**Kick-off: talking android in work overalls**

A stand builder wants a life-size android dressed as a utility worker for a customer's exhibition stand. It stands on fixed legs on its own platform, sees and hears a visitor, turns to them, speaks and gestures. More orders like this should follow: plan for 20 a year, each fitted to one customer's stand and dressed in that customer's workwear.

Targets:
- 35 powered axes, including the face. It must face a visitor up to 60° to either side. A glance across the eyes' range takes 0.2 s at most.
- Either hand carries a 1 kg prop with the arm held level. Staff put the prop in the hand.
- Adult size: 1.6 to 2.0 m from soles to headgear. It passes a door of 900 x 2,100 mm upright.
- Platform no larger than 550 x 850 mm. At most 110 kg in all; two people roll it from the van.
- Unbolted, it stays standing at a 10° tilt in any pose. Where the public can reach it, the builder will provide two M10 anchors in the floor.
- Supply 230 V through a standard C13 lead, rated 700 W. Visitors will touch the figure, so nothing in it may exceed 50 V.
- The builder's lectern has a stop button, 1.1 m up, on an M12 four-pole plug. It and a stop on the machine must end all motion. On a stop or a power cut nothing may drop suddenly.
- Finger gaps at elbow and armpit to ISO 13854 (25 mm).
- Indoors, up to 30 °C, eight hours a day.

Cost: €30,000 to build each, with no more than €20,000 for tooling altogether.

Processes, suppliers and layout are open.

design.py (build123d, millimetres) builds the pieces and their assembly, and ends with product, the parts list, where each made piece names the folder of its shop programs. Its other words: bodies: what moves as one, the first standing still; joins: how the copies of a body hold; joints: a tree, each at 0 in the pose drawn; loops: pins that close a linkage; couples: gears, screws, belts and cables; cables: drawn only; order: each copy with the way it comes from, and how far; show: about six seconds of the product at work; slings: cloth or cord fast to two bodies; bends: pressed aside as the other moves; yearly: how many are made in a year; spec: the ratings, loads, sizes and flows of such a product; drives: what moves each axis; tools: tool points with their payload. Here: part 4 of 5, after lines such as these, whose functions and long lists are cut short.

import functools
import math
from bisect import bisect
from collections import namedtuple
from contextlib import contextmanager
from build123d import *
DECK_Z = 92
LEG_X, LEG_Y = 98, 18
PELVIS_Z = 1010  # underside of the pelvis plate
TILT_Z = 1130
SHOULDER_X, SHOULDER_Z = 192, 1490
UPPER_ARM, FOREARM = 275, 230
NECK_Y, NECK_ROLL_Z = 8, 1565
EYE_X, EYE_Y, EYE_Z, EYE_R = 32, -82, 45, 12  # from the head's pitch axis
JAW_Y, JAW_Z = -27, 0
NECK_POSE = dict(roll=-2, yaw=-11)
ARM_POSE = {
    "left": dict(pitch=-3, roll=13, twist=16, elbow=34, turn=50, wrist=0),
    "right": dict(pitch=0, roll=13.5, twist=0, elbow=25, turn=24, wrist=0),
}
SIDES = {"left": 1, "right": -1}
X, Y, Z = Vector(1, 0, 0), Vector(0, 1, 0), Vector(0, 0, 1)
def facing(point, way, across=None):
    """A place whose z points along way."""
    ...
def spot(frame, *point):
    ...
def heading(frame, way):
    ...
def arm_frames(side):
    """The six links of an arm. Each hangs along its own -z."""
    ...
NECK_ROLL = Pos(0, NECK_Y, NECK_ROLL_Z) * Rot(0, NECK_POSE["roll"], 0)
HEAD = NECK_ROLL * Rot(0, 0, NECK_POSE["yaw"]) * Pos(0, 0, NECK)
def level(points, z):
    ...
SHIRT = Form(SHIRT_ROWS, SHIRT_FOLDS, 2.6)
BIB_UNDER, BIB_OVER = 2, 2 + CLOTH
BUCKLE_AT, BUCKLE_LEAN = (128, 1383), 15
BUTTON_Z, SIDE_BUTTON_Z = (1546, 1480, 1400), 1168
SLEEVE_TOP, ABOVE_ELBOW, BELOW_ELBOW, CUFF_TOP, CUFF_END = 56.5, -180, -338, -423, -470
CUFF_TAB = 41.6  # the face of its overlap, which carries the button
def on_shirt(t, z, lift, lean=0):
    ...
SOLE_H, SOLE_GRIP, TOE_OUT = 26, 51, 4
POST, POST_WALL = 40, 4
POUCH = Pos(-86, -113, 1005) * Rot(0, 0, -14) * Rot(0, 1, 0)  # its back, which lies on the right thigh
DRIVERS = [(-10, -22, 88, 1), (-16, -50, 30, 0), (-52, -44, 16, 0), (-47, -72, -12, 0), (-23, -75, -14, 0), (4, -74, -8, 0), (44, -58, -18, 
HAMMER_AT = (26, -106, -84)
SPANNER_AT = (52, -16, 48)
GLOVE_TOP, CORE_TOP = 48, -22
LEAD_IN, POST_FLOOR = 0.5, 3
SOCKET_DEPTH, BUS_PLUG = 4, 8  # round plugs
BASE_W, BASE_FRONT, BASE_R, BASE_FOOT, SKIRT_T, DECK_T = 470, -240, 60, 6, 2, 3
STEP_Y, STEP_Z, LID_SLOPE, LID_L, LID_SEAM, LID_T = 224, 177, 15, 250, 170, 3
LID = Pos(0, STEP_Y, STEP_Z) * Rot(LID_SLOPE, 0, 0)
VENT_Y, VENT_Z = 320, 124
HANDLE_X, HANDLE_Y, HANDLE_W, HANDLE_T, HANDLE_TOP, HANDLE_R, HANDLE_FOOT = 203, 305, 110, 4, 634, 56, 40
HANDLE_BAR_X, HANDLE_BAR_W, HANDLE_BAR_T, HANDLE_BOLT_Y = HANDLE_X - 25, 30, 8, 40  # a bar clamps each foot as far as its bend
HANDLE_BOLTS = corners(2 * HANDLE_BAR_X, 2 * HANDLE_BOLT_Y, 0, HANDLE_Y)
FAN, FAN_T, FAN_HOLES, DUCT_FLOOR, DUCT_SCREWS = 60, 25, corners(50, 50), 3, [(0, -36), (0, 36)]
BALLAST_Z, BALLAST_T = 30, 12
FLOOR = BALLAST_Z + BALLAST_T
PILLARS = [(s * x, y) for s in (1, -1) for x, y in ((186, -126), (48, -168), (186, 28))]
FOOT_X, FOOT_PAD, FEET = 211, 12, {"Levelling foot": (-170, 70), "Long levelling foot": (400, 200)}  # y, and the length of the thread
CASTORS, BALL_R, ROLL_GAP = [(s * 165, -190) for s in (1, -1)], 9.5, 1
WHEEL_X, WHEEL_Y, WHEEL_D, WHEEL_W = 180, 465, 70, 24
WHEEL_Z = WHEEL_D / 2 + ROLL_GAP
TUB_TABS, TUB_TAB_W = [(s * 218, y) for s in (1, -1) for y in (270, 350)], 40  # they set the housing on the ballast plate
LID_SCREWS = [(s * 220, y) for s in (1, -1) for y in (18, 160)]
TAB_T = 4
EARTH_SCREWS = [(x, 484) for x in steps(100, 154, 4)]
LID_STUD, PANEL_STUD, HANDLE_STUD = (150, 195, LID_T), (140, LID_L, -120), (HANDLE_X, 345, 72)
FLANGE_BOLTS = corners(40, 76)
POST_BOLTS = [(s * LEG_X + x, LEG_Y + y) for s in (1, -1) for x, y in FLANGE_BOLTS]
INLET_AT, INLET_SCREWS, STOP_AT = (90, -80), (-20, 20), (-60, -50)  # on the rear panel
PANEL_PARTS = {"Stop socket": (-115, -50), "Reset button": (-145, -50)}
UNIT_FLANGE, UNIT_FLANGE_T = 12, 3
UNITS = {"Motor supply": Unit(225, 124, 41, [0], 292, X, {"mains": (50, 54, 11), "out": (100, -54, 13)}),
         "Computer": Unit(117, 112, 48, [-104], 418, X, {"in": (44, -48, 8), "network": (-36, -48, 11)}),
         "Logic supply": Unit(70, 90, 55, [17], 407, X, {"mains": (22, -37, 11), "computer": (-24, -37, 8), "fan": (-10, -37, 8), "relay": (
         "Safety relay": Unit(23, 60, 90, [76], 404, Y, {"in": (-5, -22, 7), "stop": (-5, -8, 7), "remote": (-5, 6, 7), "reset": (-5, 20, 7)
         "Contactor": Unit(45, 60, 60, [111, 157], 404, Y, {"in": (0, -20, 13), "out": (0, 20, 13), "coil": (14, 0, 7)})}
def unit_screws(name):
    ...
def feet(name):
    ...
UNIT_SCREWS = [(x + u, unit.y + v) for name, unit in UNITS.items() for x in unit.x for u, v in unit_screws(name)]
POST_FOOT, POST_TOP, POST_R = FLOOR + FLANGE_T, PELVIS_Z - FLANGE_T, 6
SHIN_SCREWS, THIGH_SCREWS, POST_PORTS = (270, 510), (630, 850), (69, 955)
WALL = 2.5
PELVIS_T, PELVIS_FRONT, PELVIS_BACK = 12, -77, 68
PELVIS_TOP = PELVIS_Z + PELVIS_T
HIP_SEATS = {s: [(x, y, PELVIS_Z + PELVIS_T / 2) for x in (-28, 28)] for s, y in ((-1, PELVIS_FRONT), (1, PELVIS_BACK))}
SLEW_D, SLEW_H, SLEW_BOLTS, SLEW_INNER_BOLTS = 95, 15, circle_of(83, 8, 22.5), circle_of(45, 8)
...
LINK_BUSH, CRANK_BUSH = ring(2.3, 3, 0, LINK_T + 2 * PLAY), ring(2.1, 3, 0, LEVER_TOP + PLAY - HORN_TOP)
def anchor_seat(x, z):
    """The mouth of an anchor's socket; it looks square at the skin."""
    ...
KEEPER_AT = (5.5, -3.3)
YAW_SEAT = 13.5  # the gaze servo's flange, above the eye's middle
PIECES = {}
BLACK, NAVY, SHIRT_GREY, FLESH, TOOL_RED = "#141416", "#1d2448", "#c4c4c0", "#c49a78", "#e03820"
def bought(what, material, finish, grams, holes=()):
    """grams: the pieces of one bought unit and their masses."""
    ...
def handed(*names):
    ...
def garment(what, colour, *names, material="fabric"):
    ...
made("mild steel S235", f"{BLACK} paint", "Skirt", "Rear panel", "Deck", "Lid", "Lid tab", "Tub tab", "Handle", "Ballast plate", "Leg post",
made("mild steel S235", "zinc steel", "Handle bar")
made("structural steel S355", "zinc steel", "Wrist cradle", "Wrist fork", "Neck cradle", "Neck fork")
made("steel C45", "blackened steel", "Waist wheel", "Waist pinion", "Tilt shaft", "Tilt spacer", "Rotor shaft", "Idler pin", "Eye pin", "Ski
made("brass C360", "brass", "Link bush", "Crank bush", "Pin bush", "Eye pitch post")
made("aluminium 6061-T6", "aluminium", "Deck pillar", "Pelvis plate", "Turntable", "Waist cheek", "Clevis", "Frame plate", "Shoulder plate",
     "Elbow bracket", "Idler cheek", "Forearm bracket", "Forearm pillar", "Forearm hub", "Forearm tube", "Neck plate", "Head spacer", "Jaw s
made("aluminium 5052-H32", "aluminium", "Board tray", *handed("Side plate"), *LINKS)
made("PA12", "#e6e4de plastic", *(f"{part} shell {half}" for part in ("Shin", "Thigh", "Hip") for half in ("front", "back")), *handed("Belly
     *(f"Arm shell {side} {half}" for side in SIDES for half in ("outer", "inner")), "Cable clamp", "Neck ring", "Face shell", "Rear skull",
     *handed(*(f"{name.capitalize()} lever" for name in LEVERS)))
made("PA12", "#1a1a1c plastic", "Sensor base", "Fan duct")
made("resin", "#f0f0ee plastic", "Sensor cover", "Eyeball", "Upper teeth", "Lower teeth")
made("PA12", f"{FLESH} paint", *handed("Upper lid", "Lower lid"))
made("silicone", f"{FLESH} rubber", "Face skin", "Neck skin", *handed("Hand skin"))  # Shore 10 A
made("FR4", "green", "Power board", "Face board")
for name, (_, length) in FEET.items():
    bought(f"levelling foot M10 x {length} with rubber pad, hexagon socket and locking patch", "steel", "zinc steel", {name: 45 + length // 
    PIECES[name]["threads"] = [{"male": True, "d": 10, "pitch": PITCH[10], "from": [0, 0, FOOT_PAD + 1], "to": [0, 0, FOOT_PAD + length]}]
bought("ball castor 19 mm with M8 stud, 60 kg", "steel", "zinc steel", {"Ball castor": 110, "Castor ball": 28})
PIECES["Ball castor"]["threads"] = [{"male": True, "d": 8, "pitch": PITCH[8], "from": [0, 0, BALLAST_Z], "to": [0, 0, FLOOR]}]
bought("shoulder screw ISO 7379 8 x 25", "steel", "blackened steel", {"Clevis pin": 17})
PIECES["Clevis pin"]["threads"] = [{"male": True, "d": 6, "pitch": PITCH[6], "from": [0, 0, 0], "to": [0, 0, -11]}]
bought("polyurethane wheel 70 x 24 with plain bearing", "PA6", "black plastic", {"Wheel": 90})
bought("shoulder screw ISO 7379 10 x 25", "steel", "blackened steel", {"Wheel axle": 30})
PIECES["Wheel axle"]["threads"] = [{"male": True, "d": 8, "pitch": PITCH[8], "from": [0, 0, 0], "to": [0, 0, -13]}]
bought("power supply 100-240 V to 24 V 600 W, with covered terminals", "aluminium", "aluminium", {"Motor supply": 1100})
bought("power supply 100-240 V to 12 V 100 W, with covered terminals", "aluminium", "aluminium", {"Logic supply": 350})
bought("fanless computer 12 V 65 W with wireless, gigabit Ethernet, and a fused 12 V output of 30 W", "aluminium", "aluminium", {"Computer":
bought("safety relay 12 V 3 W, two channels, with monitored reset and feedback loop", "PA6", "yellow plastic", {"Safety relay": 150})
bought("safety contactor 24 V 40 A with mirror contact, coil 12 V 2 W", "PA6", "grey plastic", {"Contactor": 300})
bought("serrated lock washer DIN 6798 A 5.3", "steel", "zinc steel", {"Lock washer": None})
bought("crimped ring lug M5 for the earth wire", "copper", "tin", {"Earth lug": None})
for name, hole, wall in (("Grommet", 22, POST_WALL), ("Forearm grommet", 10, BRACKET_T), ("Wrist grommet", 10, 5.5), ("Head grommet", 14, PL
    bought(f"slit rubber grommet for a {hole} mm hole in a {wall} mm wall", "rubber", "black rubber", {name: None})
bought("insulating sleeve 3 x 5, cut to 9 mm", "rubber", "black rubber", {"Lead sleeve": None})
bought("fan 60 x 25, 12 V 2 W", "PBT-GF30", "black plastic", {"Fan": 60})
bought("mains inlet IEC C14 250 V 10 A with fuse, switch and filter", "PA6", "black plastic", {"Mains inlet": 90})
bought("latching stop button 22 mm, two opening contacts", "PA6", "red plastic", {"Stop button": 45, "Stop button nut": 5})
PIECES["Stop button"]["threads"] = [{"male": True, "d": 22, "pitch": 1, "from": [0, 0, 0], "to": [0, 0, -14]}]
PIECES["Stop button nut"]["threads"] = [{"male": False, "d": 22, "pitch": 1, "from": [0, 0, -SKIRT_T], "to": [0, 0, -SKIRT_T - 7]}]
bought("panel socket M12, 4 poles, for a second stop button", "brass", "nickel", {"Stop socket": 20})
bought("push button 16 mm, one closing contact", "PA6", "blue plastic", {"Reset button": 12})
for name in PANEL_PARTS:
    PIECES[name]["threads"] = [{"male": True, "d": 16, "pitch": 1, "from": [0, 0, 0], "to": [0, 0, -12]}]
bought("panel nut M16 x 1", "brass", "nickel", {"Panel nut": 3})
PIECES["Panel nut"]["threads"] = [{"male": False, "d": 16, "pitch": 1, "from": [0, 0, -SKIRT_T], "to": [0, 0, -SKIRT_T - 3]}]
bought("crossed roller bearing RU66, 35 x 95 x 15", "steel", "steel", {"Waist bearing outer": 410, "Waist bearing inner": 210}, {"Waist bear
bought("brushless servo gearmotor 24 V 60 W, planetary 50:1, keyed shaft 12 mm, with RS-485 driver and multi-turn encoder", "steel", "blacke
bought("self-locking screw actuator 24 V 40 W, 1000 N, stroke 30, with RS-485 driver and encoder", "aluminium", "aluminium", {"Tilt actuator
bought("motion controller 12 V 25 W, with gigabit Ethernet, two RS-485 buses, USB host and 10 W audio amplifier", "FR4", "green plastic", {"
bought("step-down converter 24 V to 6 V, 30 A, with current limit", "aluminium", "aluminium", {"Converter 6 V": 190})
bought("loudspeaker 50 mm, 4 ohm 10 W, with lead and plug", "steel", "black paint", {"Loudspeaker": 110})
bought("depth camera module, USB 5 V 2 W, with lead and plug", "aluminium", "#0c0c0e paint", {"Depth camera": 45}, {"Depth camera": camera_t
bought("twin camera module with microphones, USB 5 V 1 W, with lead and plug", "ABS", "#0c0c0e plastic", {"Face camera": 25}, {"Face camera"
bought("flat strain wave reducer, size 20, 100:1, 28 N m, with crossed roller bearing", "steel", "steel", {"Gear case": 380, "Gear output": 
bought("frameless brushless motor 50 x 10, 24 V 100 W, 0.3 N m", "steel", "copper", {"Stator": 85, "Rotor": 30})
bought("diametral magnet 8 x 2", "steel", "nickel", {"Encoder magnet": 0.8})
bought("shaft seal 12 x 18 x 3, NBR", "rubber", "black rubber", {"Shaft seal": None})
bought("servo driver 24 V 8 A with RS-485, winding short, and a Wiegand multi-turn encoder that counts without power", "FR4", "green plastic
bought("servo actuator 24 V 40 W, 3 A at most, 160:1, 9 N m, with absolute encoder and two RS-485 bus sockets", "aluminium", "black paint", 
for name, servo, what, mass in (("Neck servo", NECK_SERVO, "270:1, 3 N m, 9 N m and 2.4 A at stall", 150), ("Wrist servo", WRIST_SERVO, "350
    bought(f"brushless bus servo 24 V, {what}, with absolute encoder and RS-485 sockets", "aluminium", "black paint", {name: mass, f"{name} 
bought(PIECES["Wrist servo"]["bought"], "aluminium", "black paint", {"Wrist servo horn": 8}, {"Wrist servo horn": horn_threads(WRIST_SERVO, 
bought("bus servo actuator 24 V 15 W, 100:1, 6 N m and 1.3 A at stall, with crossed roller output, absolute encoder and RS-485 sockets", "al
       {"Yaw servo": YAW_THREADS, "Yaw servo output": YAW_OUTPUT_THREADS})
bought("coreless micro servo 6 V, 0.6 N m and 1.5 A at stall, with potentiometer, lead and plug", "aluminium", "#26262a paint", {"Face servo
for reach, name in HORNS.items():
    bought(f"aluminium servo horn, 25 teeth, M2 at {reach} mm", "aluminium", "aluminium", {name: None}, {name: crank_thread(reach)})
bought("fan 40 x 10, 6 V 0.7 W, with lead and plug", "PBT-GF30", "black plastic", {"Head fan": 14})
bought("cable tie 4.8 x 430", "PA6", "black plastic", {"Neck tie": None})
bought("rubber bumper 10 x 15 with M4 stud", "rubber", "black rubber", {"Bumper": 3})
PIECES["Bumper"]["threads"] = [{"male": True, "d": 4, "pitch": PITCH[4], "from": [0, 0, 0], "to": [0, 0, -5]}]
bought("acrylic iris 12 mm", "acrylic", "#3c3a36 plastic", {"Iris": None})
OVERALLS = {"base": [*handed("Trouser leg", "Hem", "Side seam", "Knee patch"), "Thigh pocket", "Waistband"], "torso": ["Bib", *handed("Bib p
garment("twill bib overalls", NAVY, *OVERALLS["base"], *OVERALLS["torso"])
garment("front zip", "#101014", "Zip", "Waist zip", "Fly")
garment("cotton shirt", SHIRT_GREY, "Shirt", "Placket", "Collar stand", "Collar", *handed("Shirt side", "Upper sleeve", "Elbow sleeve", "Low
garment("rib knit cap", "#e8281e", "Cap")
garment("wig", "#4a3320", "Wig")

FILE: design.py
garment("lace eyebrow", "#6a4a30", *handed("Eyebrow"))
garment("webbing belt 48 mm", "#151515", "Belt")
garment("tool pouch", "#181818", "Pouch", "Pouch hanger")
garment("sneaker, slit at the heel", "#1c1c1c", "Shoe", *handed("Quarter"), "Lacing", material="leather")
garment("sneaker, slit at the heel", "#eeeeea", "Sole", material="rubber")
bought("side-release buckle 38 mm", "acetal (POM)", "black plastic", {"Buckle": None})
bought("shirt button 11 mm", "ABS", "black plastic", {"Button": None})
TOOLS = ["Screwdriver", "Screwdriver cap", "Large screwdriver", "Large screwdriver cap", "Hammer head", "Hammer shaft", "Hammer grip", "Spanner"]
for what, colour, grams in (("screwdriver", "#202020", {"Screwdriver": 45}), ("screwdriver", TOOL_RED, {"Screwdriver cap": 8}), ("large screwdriver", "#202020", {"Large screwdriver": 85}),
                            ("large screwdriver", TOOL_RED, {"Large screwdriver cap": 12}), ("hammer 800 g", TOOL_RED, {"Hammer shaft": 90}), ("hammer 800 g", "#202020", {"Hammer grip": 70})):
    bought(what, "PP", f"{colour} plastic", grams)
bought("hammer 800 g", "steel", "#404040 paint", {"Hammer head": 800})
bought("open-ended spanner 24 mm", "steel", "chrome", {"Spanner": 160})
for name in TOOLS:
    PIECES[name]["prop"] = True

# ================================================================ the assembly, in the order of work
PLACES, BODIES, ORDER = {}, {"base": []}, [[]]
JOINS, JOINTS, DRIVES, LOOPS, COUPLES, SLINGS, BENDS, CABLES = [], [], [], [], [], [], [], []
WORLD, O = Location(), (0, 0, 0)
STANDARD = {"Screw": "ISO4762", "Button screw": "ISO7380", "Countersunk screw": "ISO10642", "Set screw": "ISO4026", "Tapping screw": "TAPPING", "Nut": "ISO10511", "Dowel": "ISO2338", "Insert": "INSERT", "Standoff": "STANDOFF",
            "Magnet": "MAGNET", "Retaining clip": "DIN6799", "Stud": "STUD", "Clinch nut": "CLINCH", "Inner ring": "BEARING", "Outer ring": "BEARING"}


def xyz(vector):
    return [round(v, 4) for v in Vector(vector)]


def copy(name, body, place=WORLD):
    if name not in PIECES:
        kind, size = name.rsplit(" ", 1)
        PIECES[name] = {"bought": f"{STANDARD[kind]} {size}"}
    PLACES.setdefault(name, []).append(place)
    BODIES.setdefault(body, []).append(f"{name}-{len(PLACES[name])}")
    return BODIES[body][-1]


def step(copies, frame, *moves, **more):
    """The moves lead from the place outward."""
    ways = [heading(frame, move) for move in moves]
    way_in = {"from": xyz(ways[0].normalized()), "travel": round(ways[0].length, 1)} if len(ways) == 1 else {"path": [xyz(way) for way in ways]} if ways else {}
    ORDER[-1].append({"put": copies, **way_in, **more})
    return copies


def put(name, body, place=WORLD, *moves):
    return step([copy(name, body, place)], place, *moves)[0]


@contextmanager
def aside(name, frame, *moves):
    ORDER.append([])
    yield
    done = ORDER.pop()
    ORDER[-1].append({"group": name, "steps": done})
    step([f"@{name}"], frame, *moves)


def screws(size, body, frame, seats, way, kind="Screw", then=()):
    """Screws whose heads bear at the seats and look along way."""
    # Those in tapped metal, but for the earth screws, get thread-locker, which isn't drawn
    length = float(size.split("x")[1])
    return step([copy(f"{kind} {size}", body, frame * facing(p, way)) for p in seats], frame, way * (length + 1), *then)


def nuts(size, body, frame, seats, way, kind="Nut"):
    return step([copy(f"{kind} {size}", body, frame * facing(p, way)) for p in seats], frame, way * 15)


def tapping(size, body, frame, seats, way, then=()):
    return screws(size, body, frame, seats, way, "Tapping screw", then)


def unit(place, move, *parts):
    """The parts (name, body) of one bought unit, or (name, body, turn) if it stands turned."""
    return step([copy(name, body, place * Rot(0, 0, sum(angle))) for name, body, *angle in parts], place, move)


def join(how, first, *others):
    JOINS.extend([first, other, how] for other in others)

def bearing(size, place, move, inner_body, outer_body, seat):
    inner, outer = unit(place, move, (f"Inner ring {size}", inner_body), (f"Outer ring {size}", outer_body))
    join("glue", outer, seat)
    return inner


def hinge(name, on, moves, frame, axis, span=None, pose=0, at=O):
    JOINTS.append({"name": name, "type": "hinge", "on": on, "moves": moves, "at": xyz(spot(frame, at)), "axis": xyz(heading(frame, axis)), **({"range": [v - pose for v in span]} if span else {})})


def drive(joint, by, rated, peak, speed):
    DRIVES.append({"joint": joint, "by": by, "rated": rated, "peak": peak, "speed": speed})


def loop(one, other, frame, at, axis, **more):
    LOOPS.append({"between": [one, other], "at": xyz(spot(frame, at)), "axis": xyz(heading(frame, axis)), **more})


def cable(d, leaves, arrives, *legs, colour="black"):
    """legs are (body, frame, points...); the ways of both ends count in the frames of their legs."""
    points = [(body, spot(frame, p)) for body, frame, *through in legs for p in through]
    chords = [(b - a).normalized() for (_, a), (_, b) in zip(points, points[1:])]
    ways = [heading(legs[0][1], leaves), *(a + b for a, b in zip(chords, chords[1:])), heading(legs[-1][1], arrives)]
    CABLES.append({"d": d, "finish": f"{colour} rubber", "through": [[body, xyz(p), xyz(way.normalized())] for (body, p), way in zip(points, ways)]})


# ---------------------------------------------------------------- places
INLET, STOP, REMOTE, RESET = (LID * facing((x, LID_L, z), Y, X) for x, z in (INLET_AT, STOP_AT, *PANEL_PARTS.values()))
LEGS = {side: Pos(s * LEG_X, LEG_Y, 0) for side, s in SIDES.items()}
WAIST_MOTOR_AT, JACK = Pos(*WAIST_MOTOR, PELVIS_Z), facing(JACK_FOOT, JACK_HEAD - JACK_FOOT, X)
# Each earth lug lies on a serrated washer, on bare metal; its lead leaves along -y
FLOOR_LUGS = [Pos(x, y, FLOOR) for x, y in EARTH_SCREWS]
LID_LUG, PANEL_LUG = LID * facing(Vector(LID_STUD) - Z * LID_T, -Z, -X), LID * facing(Vector(PANEL_STUD) - Y * SKIRT_T, -Y, X)
HANDLE_LUG = facing(Vector(HANDLE_STUD) - X * HANDLE_T, -X, -Z)
UNIT_PATHS = {"Motor supply": [Z * 200], "Computer": [Z * 45, -Y * 110, Z * 150], "Logic supply": [Z * 45, -Y * 110, Z * 150]}
BOARD_T, BOARD_SEAT = 1.6, STANDOFF_H - SHEET
POWER, CONTROLLER = (TRAY * Pos(*at, BOARD_SEAT) for at in (POWER_BOARD_AT, CONTROLLER_AT))
CONVERTER = TRAY * Pos(*CONVERTER_AT)
SPEAKER = facing(SPEAKER_AT, Y, X)
ROLL_SERVO, NECK_FORK = Pos(0, NECK_Y, NECK_ROLL_Z) * facing(O, -Y, X), NECK_ROLL * facing(O, -Y, X)
YAW_SERVO, PITCH_SERVO = NECK_ROLL * Pos(0, 0, NECK_RISE + YAW_L), HEAD * facing(O, X, Y)
EYES = HEAD * Pos(0, EYE_Y, EYE_Z)
FACE_BOARD_PLACE = HEAD * facing((-PLATE_X - STANDOFF_H, *FACE_BOARD_AT), -X, -Y)


def arm_bodies(side):
    return [f"{side} {link}" for link in ("yoke", "shoulder", "upper arm", "forearm", "wrist", "hand")]


def outward(side):
    """Both arms share their pieces: the right one's stand half a turn round."""
    return Rot(0, 0, 90 - 90 * SIDES[side])


def fit_lug(place):
    put("Lock washer", "base", place, Z * 12)
    put("Earth lug", "base", place * Pos(0, 0, 0.6), Z * 12)


def fit_earth_stud(sheet_copy, place, thickness):
    join("press", sheet_copy, put("Stud M5x12", "base", place * Pos(0, 0, -thickness), -Z * 15))
    fit_lug(place)
    nuts("M5", "base", place, [(0, 0, 1.4)], Z)


def fit_platform():
    put("Ballast plate", "base")
    for x, y in CASTORS:
        unit(Pos(x, y, 0), -Z * 20, ("Ball castor", "base"), ("Castor ball", "base"))
    for name, (_, length) in FEET.items():
        step([copy(name, "base", Pos(x, y, 0)) for x, y in feet(name)], WORLD, -Z * length)
    for side, s in SIDES.items():
        hub = facing((s * WHEEL_X, WHEEL_Y, WHEEL_Z), X * s)
        put("Wheel", f"{side} wheel", hub, Z * 40)
        put("Wheel axle", "base", hub, Z * 45)
        hinge(f"{side} wheel", "base", f"{side} wheel", hub, Z)
    step([copy("Deck pillar", "base", Pos(x, y, FLOOR)) for x, y in PILLARS], WORLD, Z * 20)
    screws("M4x20", "base", WORLD, level(PILLARS, BALLAST_Z), -Z)
    for place in FLOOR_LUGS:
        fit_lug(place)
    screws("M5x10", "base", WORLD, level(EARTH_SCREWS, FLOOR + 1.4), Z)
    with aside("tub", WORLD, Z * 260):
        skirt, deck, panel = put("Skirt", "base"), put("Deck", "base", WORLD, Y * 500), put("Rear panel", "base", LID, Y * 100)
        join("weld", skirt, deck, panel, *step([copy("Lid tab", "base", LID * Pos(x, y, 0) * Rot(0, 0, 180 * (x < 0))) for x, y in LID_SCREWS], LID, Z * 30))
        join("weld", skirt, *step([copy("Tub tab", "base", Pos(x, y, FLOOR) * Rot(0, 0, 180 * (x < 0))) for x, y in TUB_TABS], WORLD, -Z * 45))
        fit_earth_stud(panel, PANEL_LUG, SKIRT_T)
        put("Mains inlet", "base", INLET, -Z * 30)
        screws("M3x12", "base", INLET, [(0, v, 0) for v in INLET_SCREWS], Z, "Button screw")
        nuts("M3", "base", INLET, [(0, v, -SKIRT_T - 5) for v in INLET_SCREWS], -Z)
        put("Stop button", "base", STOP, Z * 50)
        put("Stop button nut", "base", STOP, -Z * 45)
        for name, place in zip(PANEL_PARTS, (REMOTE, RESET)):
            put(name, "base", place, Z * 30)
            put("Panel nut", "base", place, -Z * 25)
    screws("M4x12", "base", WORLD, level(PILLARS, DECK_Z), Z, "Countersunk screw")
    screws("M5x12", "base", WORLD, level(TUB_TABS, FLOOR + TAB_T), Z)
    for name, box in UNITS.items():  # each goes in, and comes out for service, through the lid's opening
        for x in box.x:
            put(name, "base", Pos(x, box.y, FLOOR), *UNIT_PATHS.get(name, [Z * 2, -Y * 5, Z * 200]))
            screws("M4x10", "base", Pos(x, box.y, FLOOR), level(unit_screws(name), UNIT_FLANGE_T), Z)
    vent = facing((HANDLE_X, VENT_Y, VENT_Z), X, Y)
    with aside("handle", WORLD, Z * 220):
        fit_earth_stud(put("Handle", "base"), HANDLE_LUG, HANDLE_T)
        put("Fan duct", "base", vent, Z * 30)
        screws("M4x6", "base", vent, level(DUCT_SCREWS, DUCT_FLOOR), Z, then=[Z * 25])
    for s in (1, -1):
        put("Handle bar", "base", Pos(s * HANDLE_BAR_X, HANDLE_Y, FLOOR + HANDLE_T), Z * 5, -X * s * 12, Z * 200)
    screws("M6x20", "base", WORLD, level(HANDLE_BOLTS, FLOOR + HANDLE_T + HANDLE_BAR_T), Z, then=[Z * 210])
    step([copy("Fan", "base", vent * facing((0, 0, -HANDLE_T), -Z, X))], WORLD, -X * 30, Z * 200)
    screws("M4x30", "base", vent, level(FAN_HOLES, -HANDLE_T - FAN_T), -Z, then=[Y * 200])
    with aside("lid", WORLD, Z * 16, heading(LID, Y * 260)):
        fit_earth_stud(put("Lid", "base", LID), LID_LUG, LID_T)
    screws("M4x8", "base", LID, level(LID_SCREWS, LID_T), Z, "Button screw")


def fit_legs():
    for side, s in SIDES.items():
        leg = LEGS[side]
        with aside(f"{side} post", WORLD, Z * 80):
            post = put("Leg post", "base", leg)
            join("weld", post, put("Post flange", "base", leg * Pos(0, 0, FLOOR), -Z * 20), put("Post flange", "base", leg * Pos(0, 0, POST_TOP), Z * 20))
            step([copy("Grommet", "base", leg * facing((0, POST / 2, z), Y)) for z in POST_PORTS], leg, Y * 15)
        screws("M8x20", "base", leg, level(FLANGE_BOLTS, BALLAST_Z), -Z)
        sole, shoe, *quarters, lacing = unit(leg * Pos(0, 0, DECK_Z) * Rot(0, 0, s * TOE_OUT), -Y * 120, *((name, "base") for name in ("Sole", "Shoe", *handed("Quarter"), "Lacing")))
        for panel in quarters:
            join("sew", panel, shoe, lacing)
        join("press", sole, post)  # the shoe is opened at the heel, and its rubber closes round the post
    put("Pelvis plate", "base", WORLD, Z * 30)
    screws("M8x20", "base", WORLD, level(POST_BOLTS, PELVIS_TOP), Z)


def fit_waist():
    slew = Pos(0, 0, SLEW_Z)
    unit(slew, Z * 30, ("Waist bearing outer", "base"), ("Waist bearing inner", "turntable"))
    screws("M4x20", "base", slew, level(SLEW_BOLTS, SLEW_H - 5), Z)
    half_a_tooth = 180 / PINION_TEETH
    motor = unit(WAIST_MOTOR_AT, -Z * 60, ("Waist motor", "base"), ("Waist motor shaft", "waist motor", half_a_tooth))
    screws("M4x20", "base", WAIST_MOTOR_AT, level(WAIST_MOTOR_BOLTS, PELVIS_T), Z)
    hub = Pos(*WAIST_MOTOR, SPUR_Z) * Rot(0, 0, half_a_tooth)
    wheel, pinion = put("Waist wheel", "turntable", Pos(0, 0, SPUR_Z), Z * 30), put("Waist pinion", "waist motor", hub, Z * 30)
    screws("M4x5", "waist motor", hub, [(KEY_TOP + 5, 0, SET_SCREW_Z)], X, "Set screw", [X * 20])
    halves = [Pos(0, 0, TILT_Z) * Rot(0, 0, a) for a in (0, 180)]
    with aside("turntable", WORLD, Z * 30):
        join("glue", put("Turntable", "turntable"), *step([copy("Dowel 4x16", "turntable", Pos(x, y, TABLE_TOP - 9)) for x, y in CHEEK_DOWELS], WORLD, Z * 12))
        for half in halves:
            cheek = put("Waist cheek", "turntable", half * Pos(CHEEK_X, 0, 0), Z * 30)
            bearing(6001, half * facing((CHEEK_X, 0, 0), X), -Z * 12, "torso", "turntable", cheek)
        screws("M5x16", "turntable", WORLD, level(CHEEK_BOLTS, TABLE_Z + 5.5), -Z, then=[-Z * 6])
        put("Clevis", "turntable", Pos(0, JACK_FOOT.Y, TABLE_TOP), Z * 30)
        screws("M5x12", "turntable", WORLD, [(0, JACK_FOOT.Y + v, TABLE_TOP + CLEVIS_T) for v in CLEVIS_BOLTS], Z, then=[Z * 20])
    screws("M4x35", "turntable", WORLD, level(TABLE_BOLTS, TABLE_TOP), Z, then=[Z * 60])
    hinge("waist turn", "base", "turntable", slew, Z, (-25, 25))
    hinge("waist motor", "base", "waist motor", WAIST_MOTOR_AT, Z)
    COUPLES.append({"follows": "waist motor", "drive": "waist turn", "ratio": -WHEEL_TEETH / PINION_TEETH, "between": [pinion, wheel]})
    drive("waist turn", motor, 15, 40, 30)


def fit_trunk():
    clevis = facing((0, -POST / 2, JACK_HEAD.Z), -Y, X)
    with aside("trunk", WORLD, Z * 60):
        join("glue", put("Spine", "torso"), put("Tilt spacer", "torso", facing((-CHEEK_X, 0, TILT_Z), X), Z * 45))
        for y, k in ((-POST / 2 - FRAME_T, -1), (POST / 2, 1)):
            put("Frame plate", "torso", Pos(0, y, 0), Y * k * 20)
        screws("M6x70", "torso", WORLD, [(0, -POST / 2 - FRAME_T, z) for z in FRAME_BOLTS], -Y)
        nuts("M6", "torso", WORLD, [(0, POST / 2 + FRAME_T, z) for z in FRAME_BOLTS], Y)
        put("Clevis", "torso", clevis, Z * 20)
        screws("M5x8", "torso", clevis, [(0, v, CLEVIS_T) for v in CLEVIS_BOLTS], Z, then=[Z * 20])
        put("Cable clamp", "torso", WORLD, Y * 20)
        screws("M4x8", "torso", WORLD, [(0, POST / 2 + 3, CLAMP_SCREW)], Y, then=[Y * 40])
        put("Neck plate", "torso", WORLD, Z * 20)
        screws("M4x12", "torso", WORLD, level(NECK_PLATE_BOLTS, FRAME_TOP + NECK_PLATE_T), Z)
    put("Tilt shaft", "torso", facing((0, 0, TILT_Z), X), Z * 85)
    put("Nut M10", "torso", facing((-TILT_HEAD, 0, TILT_Z), -X), Z * 20)
    drive("waist tilt", unit(JACK, -Y * 60, ("Tilt actuator", "jack"), ("Tilt actuator rod", "jack rod")), 40, 53, 20)
    for body, pin in (("turntable", JACK_FOOT), ("torso", JACK_HEAD)):
        put("Clevis pin", body, facing(pin - X * CLEVIS_W / 2, X), Z * 40)
        nuts("M6", body, WORLD, [pin - X * CLEVIS_W / 2], -X)
    hinge("waist tilt", "turntable", "torso", WORLD, X, (-5, 12), at=(0, 0, TILT_Z))
    hinge("jack swing", "turntable", "jack", JACK, X)
    JOINTS.append({"name": "jack stroke", "type": "slide", "on": "jack", "moves": "jack rod", "at": xyz(spot(JACK, 0, 0, 130)), "axis": xyz(heading(JACK, Z)), "range": [-15, 15]})
    loop("torso", "jack rod", WORLD, JACK_HEAD, X)
    with aside("tray", TRAY, Z * 30):
        tray = put("Board tray", "torso", TRAY)
        join("press", tray, *step([copy("Standoff M3x8", "torso", TRAY * Pos(x, y, -SHEET)) for x, y in TRAY_STANDOFFS], TRAY, -Z * 12))
        join("press", tray, *nuts("M3", "torso", TRAY, level(CONVERTER_SCREWS + HATCH_SCREWS, -SHEET), -Z, "Clinch nut"))
        put("Power board", "torso", POWER, Z * 20)
        put("Motion controller", "torso", CONTROLLER, Z * 20)
        screws("M3x6", "torso", TRAY, level(TRAY_STANDOFFS, BOARD_SEAT + BOARD_T), Z, then=[Z * 10])
        put("Converter 6 V", "torso", CONVERTER, Z * 30)
        screws("M3x8", "torso", TRAY, level(CONVERTER_SCREWS, 3), Z, then=[Z * 20])
    screws("M4x8", "torso", TRAY, [(0, z, 0) for z in TRAY_BOLTS], Z, then=[Z * 15])


def fit_module(joint, place, case, output, turned_by):
    """Motor, reducer and driver of a shoulder axis, built on the bench and changed as one."""
    rotor_body = f"{joint} rotor"
    housing = put("Motor housing", case, place)
    inner = bearing(6800, place * Pos(0, 0, -51), Z * 30, rotor_body, case, housing)
    sleeve = put("Lead sleeve", case, place * Pos(*LEAD_HOLE, DRIVER_Z), -Z * 18)
    stator = put("Stator", case, place, Z * 25)
    with aside(rotor_body, place, Z * 30):
        shaft, rotor = put("Rotor shaft", rotor_body, place), put("Rotor", rotor_body, place, Z * 35)
        join("glue", shaft, rotor, put("Encoder magnet", rotor_body, place, -Z * 5))
    with aside(f"{joint} seal", place, Z * 25):
        seal_plate = put("Seal plate", case, place)
        join("press", seal_plate, put("Shaft seal", case, place, -Z * 6))
    join("glue", shaft, put("Dowel 2x14", rotor_body, place * facing((-7, 0, DRIVE_PIN_Z), X), Z * 16))
    with aside(f"{joint} reducer", place, Z * 22):
        _, flexspline, wave = step([copy("Gear case", case, place), copy("Gear output", output, place * Rot(0, 0, turned_by)), copy("Wave generator", rotor_body, place)], place)
        tip = bearing(684, place * Pos(0, 0, -14), -Z * 20, rotor_body, output, flexspline)
    screws("M3x25", case, place, level(GEAR_BOLTS, -11), Z)
    put("Joint driver", case, place, -Z * 15)
    screws("M2x6", case, place, level(DRIVER_SCREWS, DRIVER_Z - BOARD_T), -Z, then=[-Z * 5])
    join("glue", housing, stator, sleeve, seal_plate)
    join("glue", shaft, inner, wave, tip)
    hinge(rotor_body, case, rotor_body, place, Z)
    COUPLES.append({"follows": rotor_body, "drive": joint, "ratio": -100, "between": [wave, flexspline], "unit": True})
    drive(joint, [stator, rotor], 20, 45, 70)
    cable(2.5, -Z, -Z, (case, place, (*LEAD_HOLE, -43), (*LEAD_HOLE, DRIVER_Z)))


def fit_arm_shell(side, half, k):
    root, body = arm_frames(side)[1], arm_bodies(side)[1]
    put(f"Arm shell {side} {half}", body, root, X * k * 60)
    screws("M3x8", body, root, [(k * (x + POST_FLOOR), y, z) for x, y, z in ARM_SHELL_SEATS], X * k, then=[X * k * 15])


def fit_shoulder(side):
    s, pose = SIDES[side], ARM_POSE[side]
    (yoke, root, *_), (yoke_body, root_body, upper_body, *_) = arm_frames(side), arm_bodies(side)
    pitch = facing((s * PITCH_FACE, 0, SHOULDER_Z), X * s, Y * s)
    with aside(f"{side} pitch drive", pitch, Z * 30):
        fit_module(f"{side} shoulder pitch", pitch, "torso", yoke_body, -s * pose["pitch"])
        put("Shoulder plate", "torso", pitch * Pos(0, 0, -MODULE_L - BRACKET_T), -Z * 20)
        screws("M4x16", "torso", pitch, level(MODULE_BOLTS, -MODULE_L - BRACKET_T), -Z)
    screws("M5x16", "torso", pitch, level(SHOULDER_PLATE_BOLTS, -MODULE_L), Z)

    bracket, roll = yoke * facing((-s * YOKE_REACH, YOKE_A, 0), X * s, -Y), yoke * facing((0, -MODULE_L / 2, 0), -Y, X * s)
    put("Shoulder yoke", yoke_body, bracket, Z * 20)
    screws("M4x16", yoke_body, bracket, in_leg_a(OUTPUT_BOLTS, YOKE_A, BRACKET_T), Z, "Button screw")
    with aside(f"{side} roll drive", roll, Z * 20):
        fit_module(f"{side} shoulder roll", roll, yoke_body, root_body, 90 + s * pose["roll"])
    screws("M4x10", yoke_body, bracket, in_leg_b(MODULE_BOLTS, YOKE_B, SUNK), -X, then=[-X * 5])

    bracket = root * facing((0, -ROOT_B, TWIST_SEAT), Y, Z)
    with aside(f"{side} arm root", root, -Y * 10, X * s * 80):
        put("Arm root", root_body, bracket)
        drive(f"{side} arm twist", unit(root * facing((0, 0, TWIST_FACE), -Z, Y), Z * 20, ("Arm servo", root_body), ("Arm servo output", upper_body, -s * pose["twist"])), 7, 20, 90)
        screws("M4x16", root_body, bracket, in_leg_b(ARM_SERVO_BOLTS, ROOT_B, BRACKET_T), X)
        fit_arm_shell(side, "inner", -s)
    screws("M4x10", root_body, bracket, in_leg_a(OUTPUT_BOLTS, ROOT_A, SUNK), -Z, then=[-Z * 5])
    hinge(f"{side} shoulder pitch", "torso", yoke_body, yoke, -X, (-25, 100), pose["pitch"], (-s * YOKE_REACH, 0, 0))
    hinge(f"{side} shoulder roll", yoke_body, root_body, yoke, -Y * s, (7, 75), pose["roll"])
    hinge(f"{side} arm twist", root_body, upper_body, root, Z * s, (-55, 55), pose["twist"], (0, 0, TWIST_FACE))


def fit_elbow(side):
    s, pose = SIDES[side], ARM_POSE[side]
    (_, _, upper, fore, wrist, _), (_, _, upper_body, fore_body, wrist_body, _) = arm_frames(side), arm_bodies(side)
    put("Upper arm tube", upper_body, upper, -Z * 20)
    screws("M4x12", upper_body, upper, level(ARM_OUTPUT_BOLTS, TWIST_FACE - 5), -Z, then=[-Z * 125])

    above, below, output = upper * Pos(0, 0, -UPPER_ARM) * outward(side), fore * outward(side), facing((-ARM_SERVO_L / 2, 0, 0), -X, Y * s)
    bracket = above * facing((ELBOW_B, 0, ELBOW_SEAT), -X, -Z)
    with aside(f"{side} elbow bracket", above, -Z * 20):
        holder, pin = put("Elbow bracket", upper_body, bracket), put("Idler pin", upper_body, above * facing((ELBOW_B, 0, 0), X), Z * 15)
    screws("M4x16", upper_body, bracket, in_leg_b(TUBE_BOLTS, ELBOW_B, BRACKET_T), X)
    drive(f"{side} elbow", step([copy("Arm servo", upper_body, above * output), copy("Arm servo output", fore_body, below * output)], above, -X * 60), 9, 20, 100)
    screws("M4x10", upper_body, bracket, in_leg_a(ARM_SERVO_BOLTS, ELBOW_SEAT, SUNK), -Z, then=[-Z * 5])

    bracket, twisted = below * facing((-ELBOW_B, 0, FOREARM_SEAT), X, Z), wrist * Pos(0, 0, FOREARM) * outward(side)
    with aside(f"{side} forearm", below, -X * 10, -Z * 70):
        put("Forearm bracket", fore_body, bracket)
        servo = below * facing((0, 0, FOREARM_SEAT - WRIST_SERVO.h / 2), -Z, -Y)
        drive(f"{side} forearm turn", unit(servo, Z * 20, ("Wrist servo", fore_body), ("Wrist servo horn", wrist_body, s * pose["turn"])), 1.5, 4.4, 120)
        screws("M2.5x12", fore_body, bracket, in_leg_b(TWIST_SERVO_BOLTS, ELBOW_B, BRACKET_T), X)
        with aside(f"{side} forearm hub", below, -Z * 50):
            hub = put("Forearm hub", fore_body, below)
            rings = [bearing(6805, below * Pos(0, 0, z), way * 15, wrist_body, fore_body, hub) for z, way in ((COLLAR_TOP_Z - 7, Z), (HUB_FOOT, -Z))]
            put("Forearm grommet", fore_body, below * Pos(HUB_PORT), Z * 15)
            step([copy("Forearm pillar", fore_body, below * Pos(x, y, COLLAR_TOP_Z)) for x, y in FOREARM_PILLARS], below, Z * 10)
            screws("M3x16", fore_body, below, level(FOREARM_PILLARS, COLLAR_FOOT_Z), -Z, then=[-Z * 25])
            join("glue", put("Forearm tube", wrist_body, twisted, -Z * 50), *rings)
            put("Wrist grommet", wrist_body, twisted * facing((-14, 0, WRIST_PORT), -X), Z * 30)
        # The horn's pilot centres the tube, and with it the hub; only then are the pillars drawn tight, in holes that let them float
        screws("M2x6", wrist_body, twisted, level(horn_bolts(WRIST_SERVO), TWIST_HORN - 2.5), -Z, then=[-Z * 95])
        screws("M3x16", fore_body, bracket, in_leg_b(FOREARM_PILLARS, ELBOW_B, BRACKET_T), X)
    screws("M4x10", fore_body, bracket, in_leg_a(ARM_OUTPUT_BOLTS, -FOREARM_SEAT, SUNK), -Z, then=[-Z * 5])
    with aside(f"{side} idler", below, X * 20):
        cheek = put("Idler cheek", fore_body, below * Pos(IDLER_X, 0, 0))
        join("glue", pin, holder, bearing(6802, below * facing((IDLER_X, 0, 0), X), -Z * 12, upper_body, fore_body, cheek))
    screws("M3x16", fore_body, below, [(IDLER_X + IDLER_T, v, FOREARM_SEAT + BRACKET_T / 2) for v in IDLER_BOLTS], X)
    put("Forearm shell", fore_body, below, -Z * 135)
    for k, (x, y, z) in zip((1, -1), FOREARM_SHELL_SEATS):
        screws("M3x8", fore_body, below, [(x, y + k * POST_FLOOR, z)], Y * k)
    fit_arm_shell(side, "outer", s)
    hinge(f"{side} elbow", upper_body, fore_body, fore, -X, (0, 110), pose["elbow"])
    hinge(f"{side} forearm turn", fore_body, wrist_body, fore, -Z * s, (-75, 75), pose["turn"], (0, 0, TWIST_HORN))


def fit_cradle(name, bolts, drop, place, body):
    put(f"{name} cradle", body, place, Y * 20)
    screws("M3x6", body, place, [(x, SHEET - drop, z) for x, z in bolts], Y, then=[Y * 40])


def fit_servo(name, servo, place, body, output_place, output_body):
    by = step([copy(f"{name} servo", body, place), copy(f"{name} servo horns", output_body, output_place)], place, Y * 50)
    for k in (1, -1):
        screws("M2.5x6", body, place, [(k * (servo.w / 2 + SHEET), y, z) for y, z in servo.side], X * k)
    return by


def fit_horn_screws(servo, size, body, place):
    for k in (1, -1):
        screws(size, body, place, level(horn_bolts(servo), k * (servo.h / 2 + servo.horn_h + SHEET)), Z * k)


def fit_hand(side):
    (*_, wrist, hand), (*_, wrist_body, hand_body_name) = arm_frames(side), arm_bodies(side)
    tube, palm = f"Forearm tube-{len(PLACES['Forearm tube'])}", hand * facing(O, Y, X)
    fit_cradle("Wrist", WRIST_BOLTS, WRIST_DROP, wrist * facing(O, Y, X), wrist_body)
    drive(f"{side} wrist", fit_servo("Wrist", WRIST_SERVO, wrist * facing(O, Y, X), wrist_body, palm, hand_body_name), 1.5, 4.4, 120)
    with aside(f"{side} hand", hand, -Z * 40):
        core = put(f"Hand core {side}", hand_body_name, hand)
        join("press", core, *step([copy("Insert M3x4", hand_body_name, hand * Pos(x, y, CORE_TOP)) for x, y in HAND_BOLTS], hand, Z * 10))  # knurled, and melted in
        put("Wrist fork", hand_body_name, palm, -Y * 20)
        screws("M3x6", hand_body_name, hand, level(HAND_BOLTS, CORE_TOP + SHEET), Z, then=[Z * 35])
    fit_horn_screws(WRIST_SERVO, "M2x5", hand_body_name, palm)
    glove = put(f"Hand skin {side}", hand_body_name, hand, -Z * 240)
    join("press", glove, core, tube)  # rolled on, it grips by its stretch, and twists with the wrist
    SLINGS.append([glove, wrist_body, hand_body_name])
    hinge(f"{side} wrist", wrist_body, hand_body_name, wrist, Y * SIDES[side], (-30, 30), ARM_POSE[side]["wrist"])


def fit_neck():
    step([copy("Bumper", "torso", Pos(x, y, FRAME_TOP + NECK_PLATE_T)) for x, y in BUMPERS], WORLD, Z * 10)
    fit_cradle("Neck", NECK_BOLTS, NECK_DROP, ROLL_SERVO, "torso")
    drive("neck roll", fit_servo("Neck", NECK_SERVO, ROLL_SERVO, "torso", NECK_FORK, "neck fork"), 3, 9, 80)
    with aside("neck fork", NECK_ROLL, Z * 45):
        put("Neck fork", "neck fork", NECK_FORK)
        drive("neck yaw", unit(YAW_SERVO, Z * 20, ("Yaw servo", "neck fork"), ("Yaw servo output", "neck", NECK_POSE["yaw"])), 2, 6, 150)
        screws("M3x6", "neck fork", NECK_FORK, [(x, NECK_RISE - SHEET, z) for x, z in YAW_BOLTS], -Y, then=[-Y * 40])
    fit_horn_screws(NECK_SERVO, "M2.5x6", "neck fork", NECK_FORK)
    fit_cradle("Neck", NECK_BOLTS, NECK_DROP, PITCH_SERVO, "neck")
    neck_ring = put("Neck ring", "neck", HEAD, Z * 140)
    screws("M3x10", "neck", PITCH_SERVO, [(x, SHEET - NECK_DROP + POST_FLOOR, z) for x, z in RING_BOLTS], Y, then=[Y * 30])
    drive("head pitch", fit_servo("Neck", NECK_SERVO, PITCH_SERVO, "neck", PITCH_SERVO, "head"), 3, 9, 100)
    skin = put("Neck skin", "neck", HEAD, Z * 180)
    join("press", skin, neck_ring)
    join("tie", skin, *step([copy("Neck tie", "neck", HEAD)], HEAD, in_place="tied"))
    hinge("neck roll", "torso", "neck fork", NECK_ROLL, Y, (-15, 15), NECK_POSE["roll"])
    hinge("neck yaw", "neck fork", "neck", YAW_SERVO, Z, (-50, 50), NECK_POSE["yaw"], (0, 0, -7))
    hinge("head pitch", "neck", "head", HEAD, X, (-20, 20))


FACE_SERVOS, MAGNETS = {}, []


def fit_horn(name, place, on, reach):
    """place: on the spline, with x toward the crank."""
    put(HORNS[reach], name, place, Z * 15)
    screws("M2x5", name, place, [(0, 0, HORN_TOP)], Z)
    hinge(name, on, name, place, Z, at=(0, 0, HORN_FOOT))


def fit_magnets(holder, body, places):
    for x, z in places:
        seat = HEAD * anchor_seat(x, z)
        MAGNETS.append((put("Magnet 5x2", body, seat * Pos(0, 0, -ANCHOR_STEM - MAGNET_L), Z * 8), body, seat))
        join("glue", holder, MAGNETS[-1][0])


def fit_link(name, piece, driven, start, pin, axis, *moves):
    """A flat link from the horn's crank to the driven pin; both points lie in its middle plane."""
    step([copy(piece, f"{name} link", HEAD * facing(start - axis * LINK_T / 2, axis, pin - start))], HEAD, *moves)
    hinge(f"{name} link", f"{name} horn", f"{name} link", HEAD, axis, at=start)
    loop(f"{name} link", driven, HEAD, pin, axis)


def fit_pivot(body, at, way, size="M2x5"):
    """The screw goes into a horn's thread, or cuts its own in nylon."""
    put("Link bush", body, HEAD * facing(at - way * (LINK_T / 2 + PLAY), way), Z * 5)
    screws(size if "horn" in body else "2.2x7", body, HEAD, [at + way * (LINK_T / 2 + PLAY)], way, "Screw" if "horn" in body else "Tapping screw")


def fit_eyes(bushes):
    with aside("eyes", EYES, Y * 130):
        carrier = put("Eye carrier", "eye carrier", EYES)
        fit_link("eye pitch", "Eye pitch link", "eye carrier", Vector(0, *crank_pin("left", "eye pitch")), Vector(0, EYE_Y + GAZE_BACK, EYE_Z), X, -X * 10)
        fit_pivot("eye carrier", Vector(0, EYE_Y + GAZE_BACK, EYE_Z), -X)
        for side, s in SIDES.items():
            name, eye, servo = f"{side} eye", EYES * Pos(s * EYE_X, 0, 0) * Rot(0, 90 - 90 * s, 0), EYES * facing((s * EYE_X, GAZE_BACK, YAW_SEAT), -Z, X * s)
            drive(f"{name} yaw", unit(servo, -Z * 25, ("Face servo", "eye carrier"), ("Face servo spline", f"{name} horn")), 0.15, 0.6, 400)
            tapping("2.2x7", "eye carrier", servo, [(u, 0, 0) for u in MICRO_SCREWS], -Z, [-Z * 12])
            fit_horn(f"{name} horn", servo, "eye carrier", GAZE_CRANK)
            ball, pin = put("Eyeball", name, eye, -Y * 25), Vector(s * (EYE_X + GAZE_CRANK), EYE_Y, EYE_Z)
            join("glue", ball, put("Iris", name, eye, -Y * 10))
            join("glue", ball, put("Dowel 2x20", name, eye * Pos(0, 0, -10), Z * 25))
            fit_link(name, "Gaze link", name, pin + Y * GAZE_BACK, pin, Z, Y * 45)
            fit_pivot(f"{name} horn", pin + Y * GAZE_BACK, -Z)
            join("glue", ball, put("Dowel 2x16", name, eye * Pos(GAZE_CRANK, 0, -8), Z * 22))
            hinge(f"{name} yaw", "eye carrier", name, EYES, Z, (-25, 25), at=(s * EYE_X, 0, 0))
    join("glue", carrier, *bushes, *step([copy("Dowel 2x8", "eye carrier", EYES * Pos(s * KEEPER_AT[0], KEEPER_AT[1], -4)) for s in (1, -1)], EYES, Z * 14))
    hinge("eye pitch", "head", "eye carrier", EYES, -X, (-15, 15))


def seat_body(side, name):
    return f"{side} {name} horn" if name in BOTH_PLATES else f"{name} horn"


def horn_frame(side, name):
    return HEAD * facing(seat_frame(side, name).position, heading(seat_frame(side, name), Z), crank(side, name))


def fit_lever(side, name):
    lever, body, pivot = LEVERS[name], f"{side} {name}", HEAD * pivot_frame(side, name)
    horn_body, pin = seat_body(side, name), horn_frame(side, name) * Pos(lever.crank, 0, HORN_TOP)
    with aside(body, pivot, Z * 20):
        fit_magnets(put(f"{name.capitalize()} lever {side}", body, HEAD), body, [(SIDES[side] * lever.x, lever.z)])
    screws("M3x6", "head", pivot, [(0, 0, PIVOT_L - PLATE_T)], Z)
    put("Crank bush", horn_body, pin, Z * 10)
    screws("M2x10", horn_body, pin, [(0, 0, CRANK_BUSH[-1][1])], Z)
    hinge(body, "head", body, HEAD, -X, (-lever.swing, lever.swing), at=spot(pivot_frame(side, name), 0, 0, LEVER_FOOT / 2))
    loop(body, horn_body, pin, (0, 0, LEVER_TOP - 2 - HORN_TOP), Z, type="slot", along=xyz(heading(pin, X)))
    drive(body, FACE_SERVOS[horn_body], 0.45, 1.35, 90)


def fit_seat_horns(side, out):
    for name in (name for name, seat in SEATS[side].items() if seat.out == out):
        fit_horn(seat_body(side, name), horn_frame(side, name), "head", round(crank(side, name).length, 1))
        if name in LEVERS:
            fit_lever(side, name)


def lid_link_ends(side, name):
    x = SIDES[side] * (LINK_X - PLAY - LINK_T / 2)
    return Vector(x, *crank_pin(side, name)), Vector(x, EYE_Y, EYE_Z) + crank(side, name)

def fit_lids(side):
    s = SIDES[side]
    on_pin = lambda x: EYES * facing((s * x, 0, 0), X * s, -Y)
    with aside(f"{side} lids", EYES, X * s * 40):
        for name, lean in LID_LEAN.items():
            lid, (start, pin) = f"{side} {name}", lid_link_ends(side, name)
            with aside(lid, EYES, Z * math.copysign(25, lean)):
                join("glue", put(f"{name.capitalize()} {side}", lid, EYES), put("Pin bush", lid, on_pin(BUSH_X[name]), -Z * 8))
                fit_link(lid, f"{name.capitalize()} link" if side == "left" else "Long lid link", lid, start, pin, X, -X * s * 8)
                fit_pivot(lid, pin, -X * s)
            hinge(lid, "head", lid, EYES, X * math.copysign(1, lean), LID_RANGE[name], at=(s * (BUSH_X[name] + BUSH_L / 2), 0, 0))
    put("Retaining clip 2.3", "head", on_pin(CLIP_X), -X * 10)


def fit_head_side(side):
    s = SIDES[side]
    with aside(f"{side} side of the head", HEAD, X * s * 45):
        side_plate_copy = put(f"Side plate {side}", "head", HEAD * Pos(s * (PLATE_X + PLATE_T / 2) - PLATE_T / 2, 0, 0))
        join("press", side_plate_copy, *nuts("M3", "head", HEAD, [(s * PLATE_X, y, z) for y, z in FACE_SHELL_SCREWS + REAR_SKULL_SCREWS], -X * s, "Clinch nut"))
        for name in LEVERS:
            join("press", side_plate_copy, put(f"Standoff M3x{PIVOT_L}", "head", HEAD * pivot_frame(side, name) * Pos(0, 0, -PLATE_T), -Z * 20))
        put("Head grommet", "head", HEAD * facing((s * (PLATE_X + PLATE_T), *HEAD_PORT), X * s), Z * 10)
        for name in SEATS[side]:
            place, body = HEAD * seat_frame(side, name), seat_body(side, name)
            FACE_SERVOS[body] = step([copy("Face servo", "head", place), copy("Face servo spline", body, horn_frame(side, name))], place, Z * 25)
            screws("M2x4", "head", place, [(u, 0, 2) for u in MICRO_SCREWS], Z)
        put("Jaw stud", "head", HEAD * facing((s * (PLATE_X + PLATE_T), JAW_Y, JAW_Z), X * s), Z * 20)
        screws("M4x8", "head", HEAD, [(s * PLATE_X, JAW_Y, JAW_Z)], -X * s)
        if side == "right":
            join("press", side_plate_copy, *step([copy("Standoff M3x8", "head", FACE_BOARD_PLACE * Pos(u, v, -STANDOFF_H)) for u, v in FACE_BOARD_HOLES], HEAD, X * 12))
            put("Face board", "head", FACE_BOARD_PLACE, Z * 20)
            screws("M3x6", "head", FACE_BOARD_PLACE, level(FACE_BOARD_HOLES, BOARD_T), Z)
        fit_seat_horns(side, False)
    tapping("2.9x9.5", "head", HEAD, [(s * (PLATE_X + PLATE_T), y, z) for y, z in FACE_BARS], X * s, [X * s * 10])
    fit_seat_horns(side, True)
    for name in LID_LEAN:
        fit_pivot(seat_body(side, name), lid_link_ends(side, name)[0], -X * s)
        drive(f"{side} {name}", FACE_SERVOS[seat_body(side, name)], 0.2, 0.6, 400)


def fit_head():
    with aside("head", HEAD, Z * 60):
        face_block = put("Face block", "head", HEAD)
        join("glue", face_block, put("Eye pin", "head", EYES * facing(O, X), Z * 25))
        join("glue", face_block, put("Upper teeth", "head", HEAD, -Y * 20))
        bushes = [put("Pin bush", "eye carrier", EYES * facing((s * BUSH_X["carrier"], 0, 0), X * s), Z * 20) for s in (1, -1)]
        for side in SIDES:
            fit_lids(side)
        fit_eyes(bushes)
        fit_head_side("left")
        start = Vector(0, *crank_pin("left", "eye pitch"))
        step([copy("Eye pitch post", "eye pitch horn", HEAD * facing(start + X * LINK_X, -X))], HEAD, -Y * 20)
        fit_pivot("eye pitch horn", start, -X, "M2x16")
        drive("eye pitch", FACE_SERVOS["eye pitch horn"], 0.2, 0.6, 400)
        step([copy("Head spacer", "head", HEAD * facing((-PLATE_X, y, z), X)) for y, z in HEAD_SPACERS], HEAD, -X * 20)
        screws("M3x8", "head", HEAD, [(PLATE_X + PLATE_T, y, z) for y, z in HEAD_SPACERS], X)
        fit_head_side("right")
        screws("M3x8", "head", HEAD, [(-PLATE_X - PLATE_T, y, z) for y, z in HEAD_SPACERS], -X)
        start, pin = (Vector(-(PLATE_X + PLATE_T + HORN_TOP + PLAY + LINK_T / 2), *at) for at in (crank_pin("right", "jaw"), JAW_PIN))
        with aside("jaw", HEAD, -Z * 60):
            jaw = put("Jaw", "jaw", HEAD)
            join("glue", jaw, put("Lower teeth", "jaw", HEAD, Z * 20))
            fit_magnets(jaw, "jaw", JAW_ANCHORS)
            fit_link("jaw", "Jaw link", "jaw", start, pin, X, X * 10)
            fit_pivot("jaw", pin, X)
        for s in (1, -1):
            bearing(684, HEAD * facing((s * JAW_X, JAW_Y, JAW_Z), X * s), Z * 12, "head", "jaw", jaw)
            screws("M4x10", "head", HEAD, [(s * (JAW_X + 4), JAW_Y, JAW_Z)], X * s)
        fit_pivot("jaw horn", start, -X)
    fit_horn_screws(NECK_SERVO, "M2.5x6", "head", PITCH_SERVO)
    hinge("jaw", "head", "jaw", HEAD, X, (0, 18), at=(0, JAW_Y, JAW_Z))
    drive("jaw", FACE_SERVOS["jaw horn"], 0.6, 1.8, 150)
    fit_magnets(put("Face shell", "head", HEAD, -Y * 100), "head", SKULL_ANCHORS)
    tapping("2.9x9.5", "head", HEAD, [(0, -81, FACE_BARS[1][1])], -Y, [-Y * 15])
    with aside("rear skull", HEAD, Y * 100):
        put("Rear skull", "head", HEAD)
        put("Head fan", "head", HEAD * HEAD_FAN_AT, Z * 20)
        tapping("2.9x16", "head", HEAD * HEAD_FAN_AT, level(HEAD_FAN_HOLES, HEAD_FAN_T), Z)
    for s in (1, -1):
        screws("M3x8", "head", HEAD, [(s * (PLATE_X + PLATE_T + POST_FLOOR), y, z) for y, z in FACE_SHELL_SCREWS + REAR_SKULL_SCREWS], X * s, then=[X * s * 45])
    # The anchors are set in their sockets and wetted with adhesive, and the skin is drawn over them. For service it peels off the magnets, and is turned down over the neck
    anchors = [put("Skin anchor", body, seat, Z * 6) for _, body, seat in MAGNETS]
    JOINS.extend([anchor, magnet, "magnet"] for anchor, (magnet, *_) in zip(anchors, MAGNETS))
    face = put("Face skin", "head", HEAD, Z * 260)
    join("glue", face, "Neck skin-1", *(anchor for anchor, (_, body, _) in zip(anchors, MAGNETS) if body in ("head", "jaw")))  # so are the ten on the levers, which the skin follows
    SLINGS.extend([[face, "head", "jaw"], ["Neck skin-1", "neck", "head"]])  # silicone stretches
    BENDS.append([face, "Neck ring-1"])  # in a deep nod the soft rim under the chin folds against the spokes
    # Wig and eyebrows lie on skin adhesive, and the cap is tacked to the wig
    join("sew", face, put("Wig", "head", HEAD, Z * 180), *step([copy(name, "head", HEAD) for name in handed("Eyebrow")], HEAD, -Y * 20))
    join("sew", put("Cap", "head", HEAD, Z * 140), "Wig-1")


def fit_shells():
    for half, k in (("front", -1), ("back", 1)):
        for leg in LEGS.values():
            for part, heights in (("Shin", SHIN_SCREWS), ("Thigh", THIGH_SCREWS)):
                put(f"{part} shell {half}", "base", leg, Y * k * 100)
                screws("M4x8", "base", leg, [(0, k * (POST / 2 + POST_FLOOR), z) for z in heights], Y * k, then=[Y * k * 80])
        put(f"Hip shell {half}", "base", WORLD, Y * k * 130)
        screws("M4x10", "base", WORLD, [Vector(p) + Y * k * POST_FLOOR for p in HIP_SEATS[k]], Y * k, then=[Y * k * 25])
    with aside("chest", WORLD, -Y * 130):
        put("Chest shell", "torso")
        put("Loudspeaker", "torso", SPEAKER, Z * 40)
        tapping("2.9x9.5", "torso", SPEAKER, level(SPEAKER_HOLES, 2), Z, [Z * 20])
        with aside("sensor", WORLD, -Y * 60):
            put("Sensor base", "torso")
            for name, seats in CAMERA_SCREWS.items():
                put(name, "torso", WORLD, -Y * 45)
                screws("M2x6", "torso", WORLD, [(x, SENSOR_BACK - 3, z) for x, z in seats], Y)
        put("Sensor cover", "torso", WORLD, -Y * 60)
        tapping("2.9x16", "torso", WORLD, [(x, SENSOR_BACK + WALL, z) for x, z in SENSOR_SCREWS], Y)
    put("Back shell", "torso", WORLD, Y * 130)
    for k in (1, -1):
        screws("M4x10", "torso", WORLD, [(x, k * (POST / 2 + FRAME_T + POST_FLOOR), z) for x, z in CHEST_SEATS], Y * k, then=[Y * k * 85])
    put("Back hatch", "torso", WORLD, Y * 100)  # last, when the limbs are plugged in
    screws("M3x8", "torso", TRAY, level(HATCH_SCREWS, POST_FLOOR), Z, then=[Z * 70])


def fit_belly():
    """For service they come off with the arms raised, and lay the tilt actuator bare."""
    for side, s in SIDES.items():
        put(f"Belly shell {side}", "torso", WORLD, X * s * 160)
        screws("M4x8", "torso", WORLD, [(s * (POST / 2 + POST_FLOOR), 0, z) for z in BELLY_SCREWS], X * s, then=[X * s * 135])


def dress():
    # Shirt and overalls are one garment each, drawn as their panels. They are wrapped on, and closed along back seams that aren't drawn
    shirt, placket, stand, collar = panels = [copy(name, "torso") for name in ("Shirt", "Placket", "Collar stand", "Collar")]
    join("sew", shirt, placket, stand)
    join("sew", stand, collar)
    for side, s in SIDES.items():
        _, root_body, _, fore_body, _, _ = arm_bodies(side)
        flank, top, elbow, bottom = (copy(f"{name} {side}", body) for name, body in (("Shirt side", "torso"), ("Upper sleeve", root_body), ("Elbow sleeve", root_body), ("Lower sleeve", fore_body)))
        cuff = copy("Cuff", fore_body, arm_frames(side)[3] * Rot(0, 0, -40 if s > 0 else 180))
        join("sew", flank, shirt, top)
        join("sew", elbow, top, bottom)
        join("sew", bottom, cuff)
        join("press", cuff, f"Forearm shell-{len(PLACES['Cuff'])}")  # it is buttoned round the shell
        SLINGS.extend([[flank, "torso", root_body], [top, "torso", root_body], [elbow, root_body, fore_body]])
        panels += [flank, top, elbow, bottom, cuff]
    step(panels, WORLD, Y * 400)
    join("sew", placket, *step([copy("Button", "torso", on_shirt(0, z, 1.2)) for z in BUTTON_Z], WORLD, -Y * 20))
    for k, (side, place) in enumerate(zip(SIDES, PLACES["Cuff"]), 1):
        join("sew", f"Cuff-{k}", put("Button", f"{side} forearm", place * facing((CUFF_TAB, 0, (CUFF_TOP + CUFF_END) / 2 + UPPER_ARM), X), Z * 15))
    step([copy(name, body) for body, names in OVERALLS.items() for name in names], WORLD, Y * 400)
    step([copy("Fly", "base"), copy("Waist zip", "torso"), copy("Zip", "torso")], WORLD, -Y * 20)
    for side, s in SIDES.items():
        join("sew", f"Trouser leg {side}-1", f"Hem {side}-1", f"Side seam {side}-1", f"Knee patch {side}-1", "Waistband-1", "Fly-1")
        join("sew", "Bib-1", put("Button", "torso", on_shirt(s * 90, SIDE_BUTTON_Z, BIB_OVER), Z * 15))
        join("sew", "Bib-1", f"Bib pocket {side}-1", f"Strap {side}-1")
        join("sew", f"Strap {side}-1", put("Buckle", "torso", on_shirt(*SHIRT.front(s * BUCKLE_AT[0], BUCKLE_AT[1]), BIB_UNDER, -s * BUCKLE_LEAN), Z * 20))
    join("sew", "Trouser leg left-1", "Trouser leg right-1", "Thigh pocket-1")
    join("sew", "Bib-1", "Waistband-1", "Zip-1")
    join("sew", "Bib pocket right-1", "Pen pocket-1")
    join("sew", "Waist zip-1", "Zip-1", "Fly-1")
    SLINGS.extend([["Waistband-1", "base", "torso"], ["Waist zip-1", "base", "torso"]])
    # The belt is buckled round the hips, and the pouch's hanger is threaded on it
    join("sew", put("Belt", "base", WORLD, -Y * 300), unit(POUCH, -Y * 60, ("Pouch", "base"), ("Pouch hanger", "base"))[1])
    for x, y, top, large in DRIVERS:
        name = "Large screwdriver" if large else "Screwdriver"
        unit(POUCH * Pos(x, y, top), Z * 110, (name, "base"), (f"{name} cap", "base"))
    unit(POUCH * Pos(HAMMER_AT), Z * 230, ("Hammer head", "base"), ("Hammer shaft", "base"), ("Hammer grip", "base"))
    put("Spanner", "base", POUCH * Pos(SPANNER_AT), Z * 90)


# ---------------------------------------------------------------- wiring
# Each cable holds all cores of its run, and ends on the floor of its socket. Plugs, and the ties beside them, aren't drawn
BUS, FEED, FACE_FEED = 4, 9, 6.5  # diameters: 2 x 0.75 mm2 and a twisted pair; 2 x 4 mm2; 2 x 2.5 mm2
SUNK_PLUG = SOCKET_DEPTH - 0.1


def plug(name):
    return "torso", POWER, (*POWER_PLUGS[name], BOARD_T)


def controller(name):
    return "torso", CONTROLLER, (*CONTROLLER_SOCKETS[name], CONTROLLER_H - SUNK_PLUG)


def converter(name):
    return "torso", CONVERTER, (*CONVERTER_SOCKETS[name][:2], CONVERTER_H - SUNK_PLUG)


def terminal(name, port, k=0):
    box = UNITS[name]
    x, y, _ = box.sockets[port]
    return "base", WORLD, (box.x[k] + x, box.y + y, FLOOR + box.h - SUNK_PLUG)


def base(*points):
    return "base", WORLD, *points


def torso(*points):
    return "torso", WORLD, *points
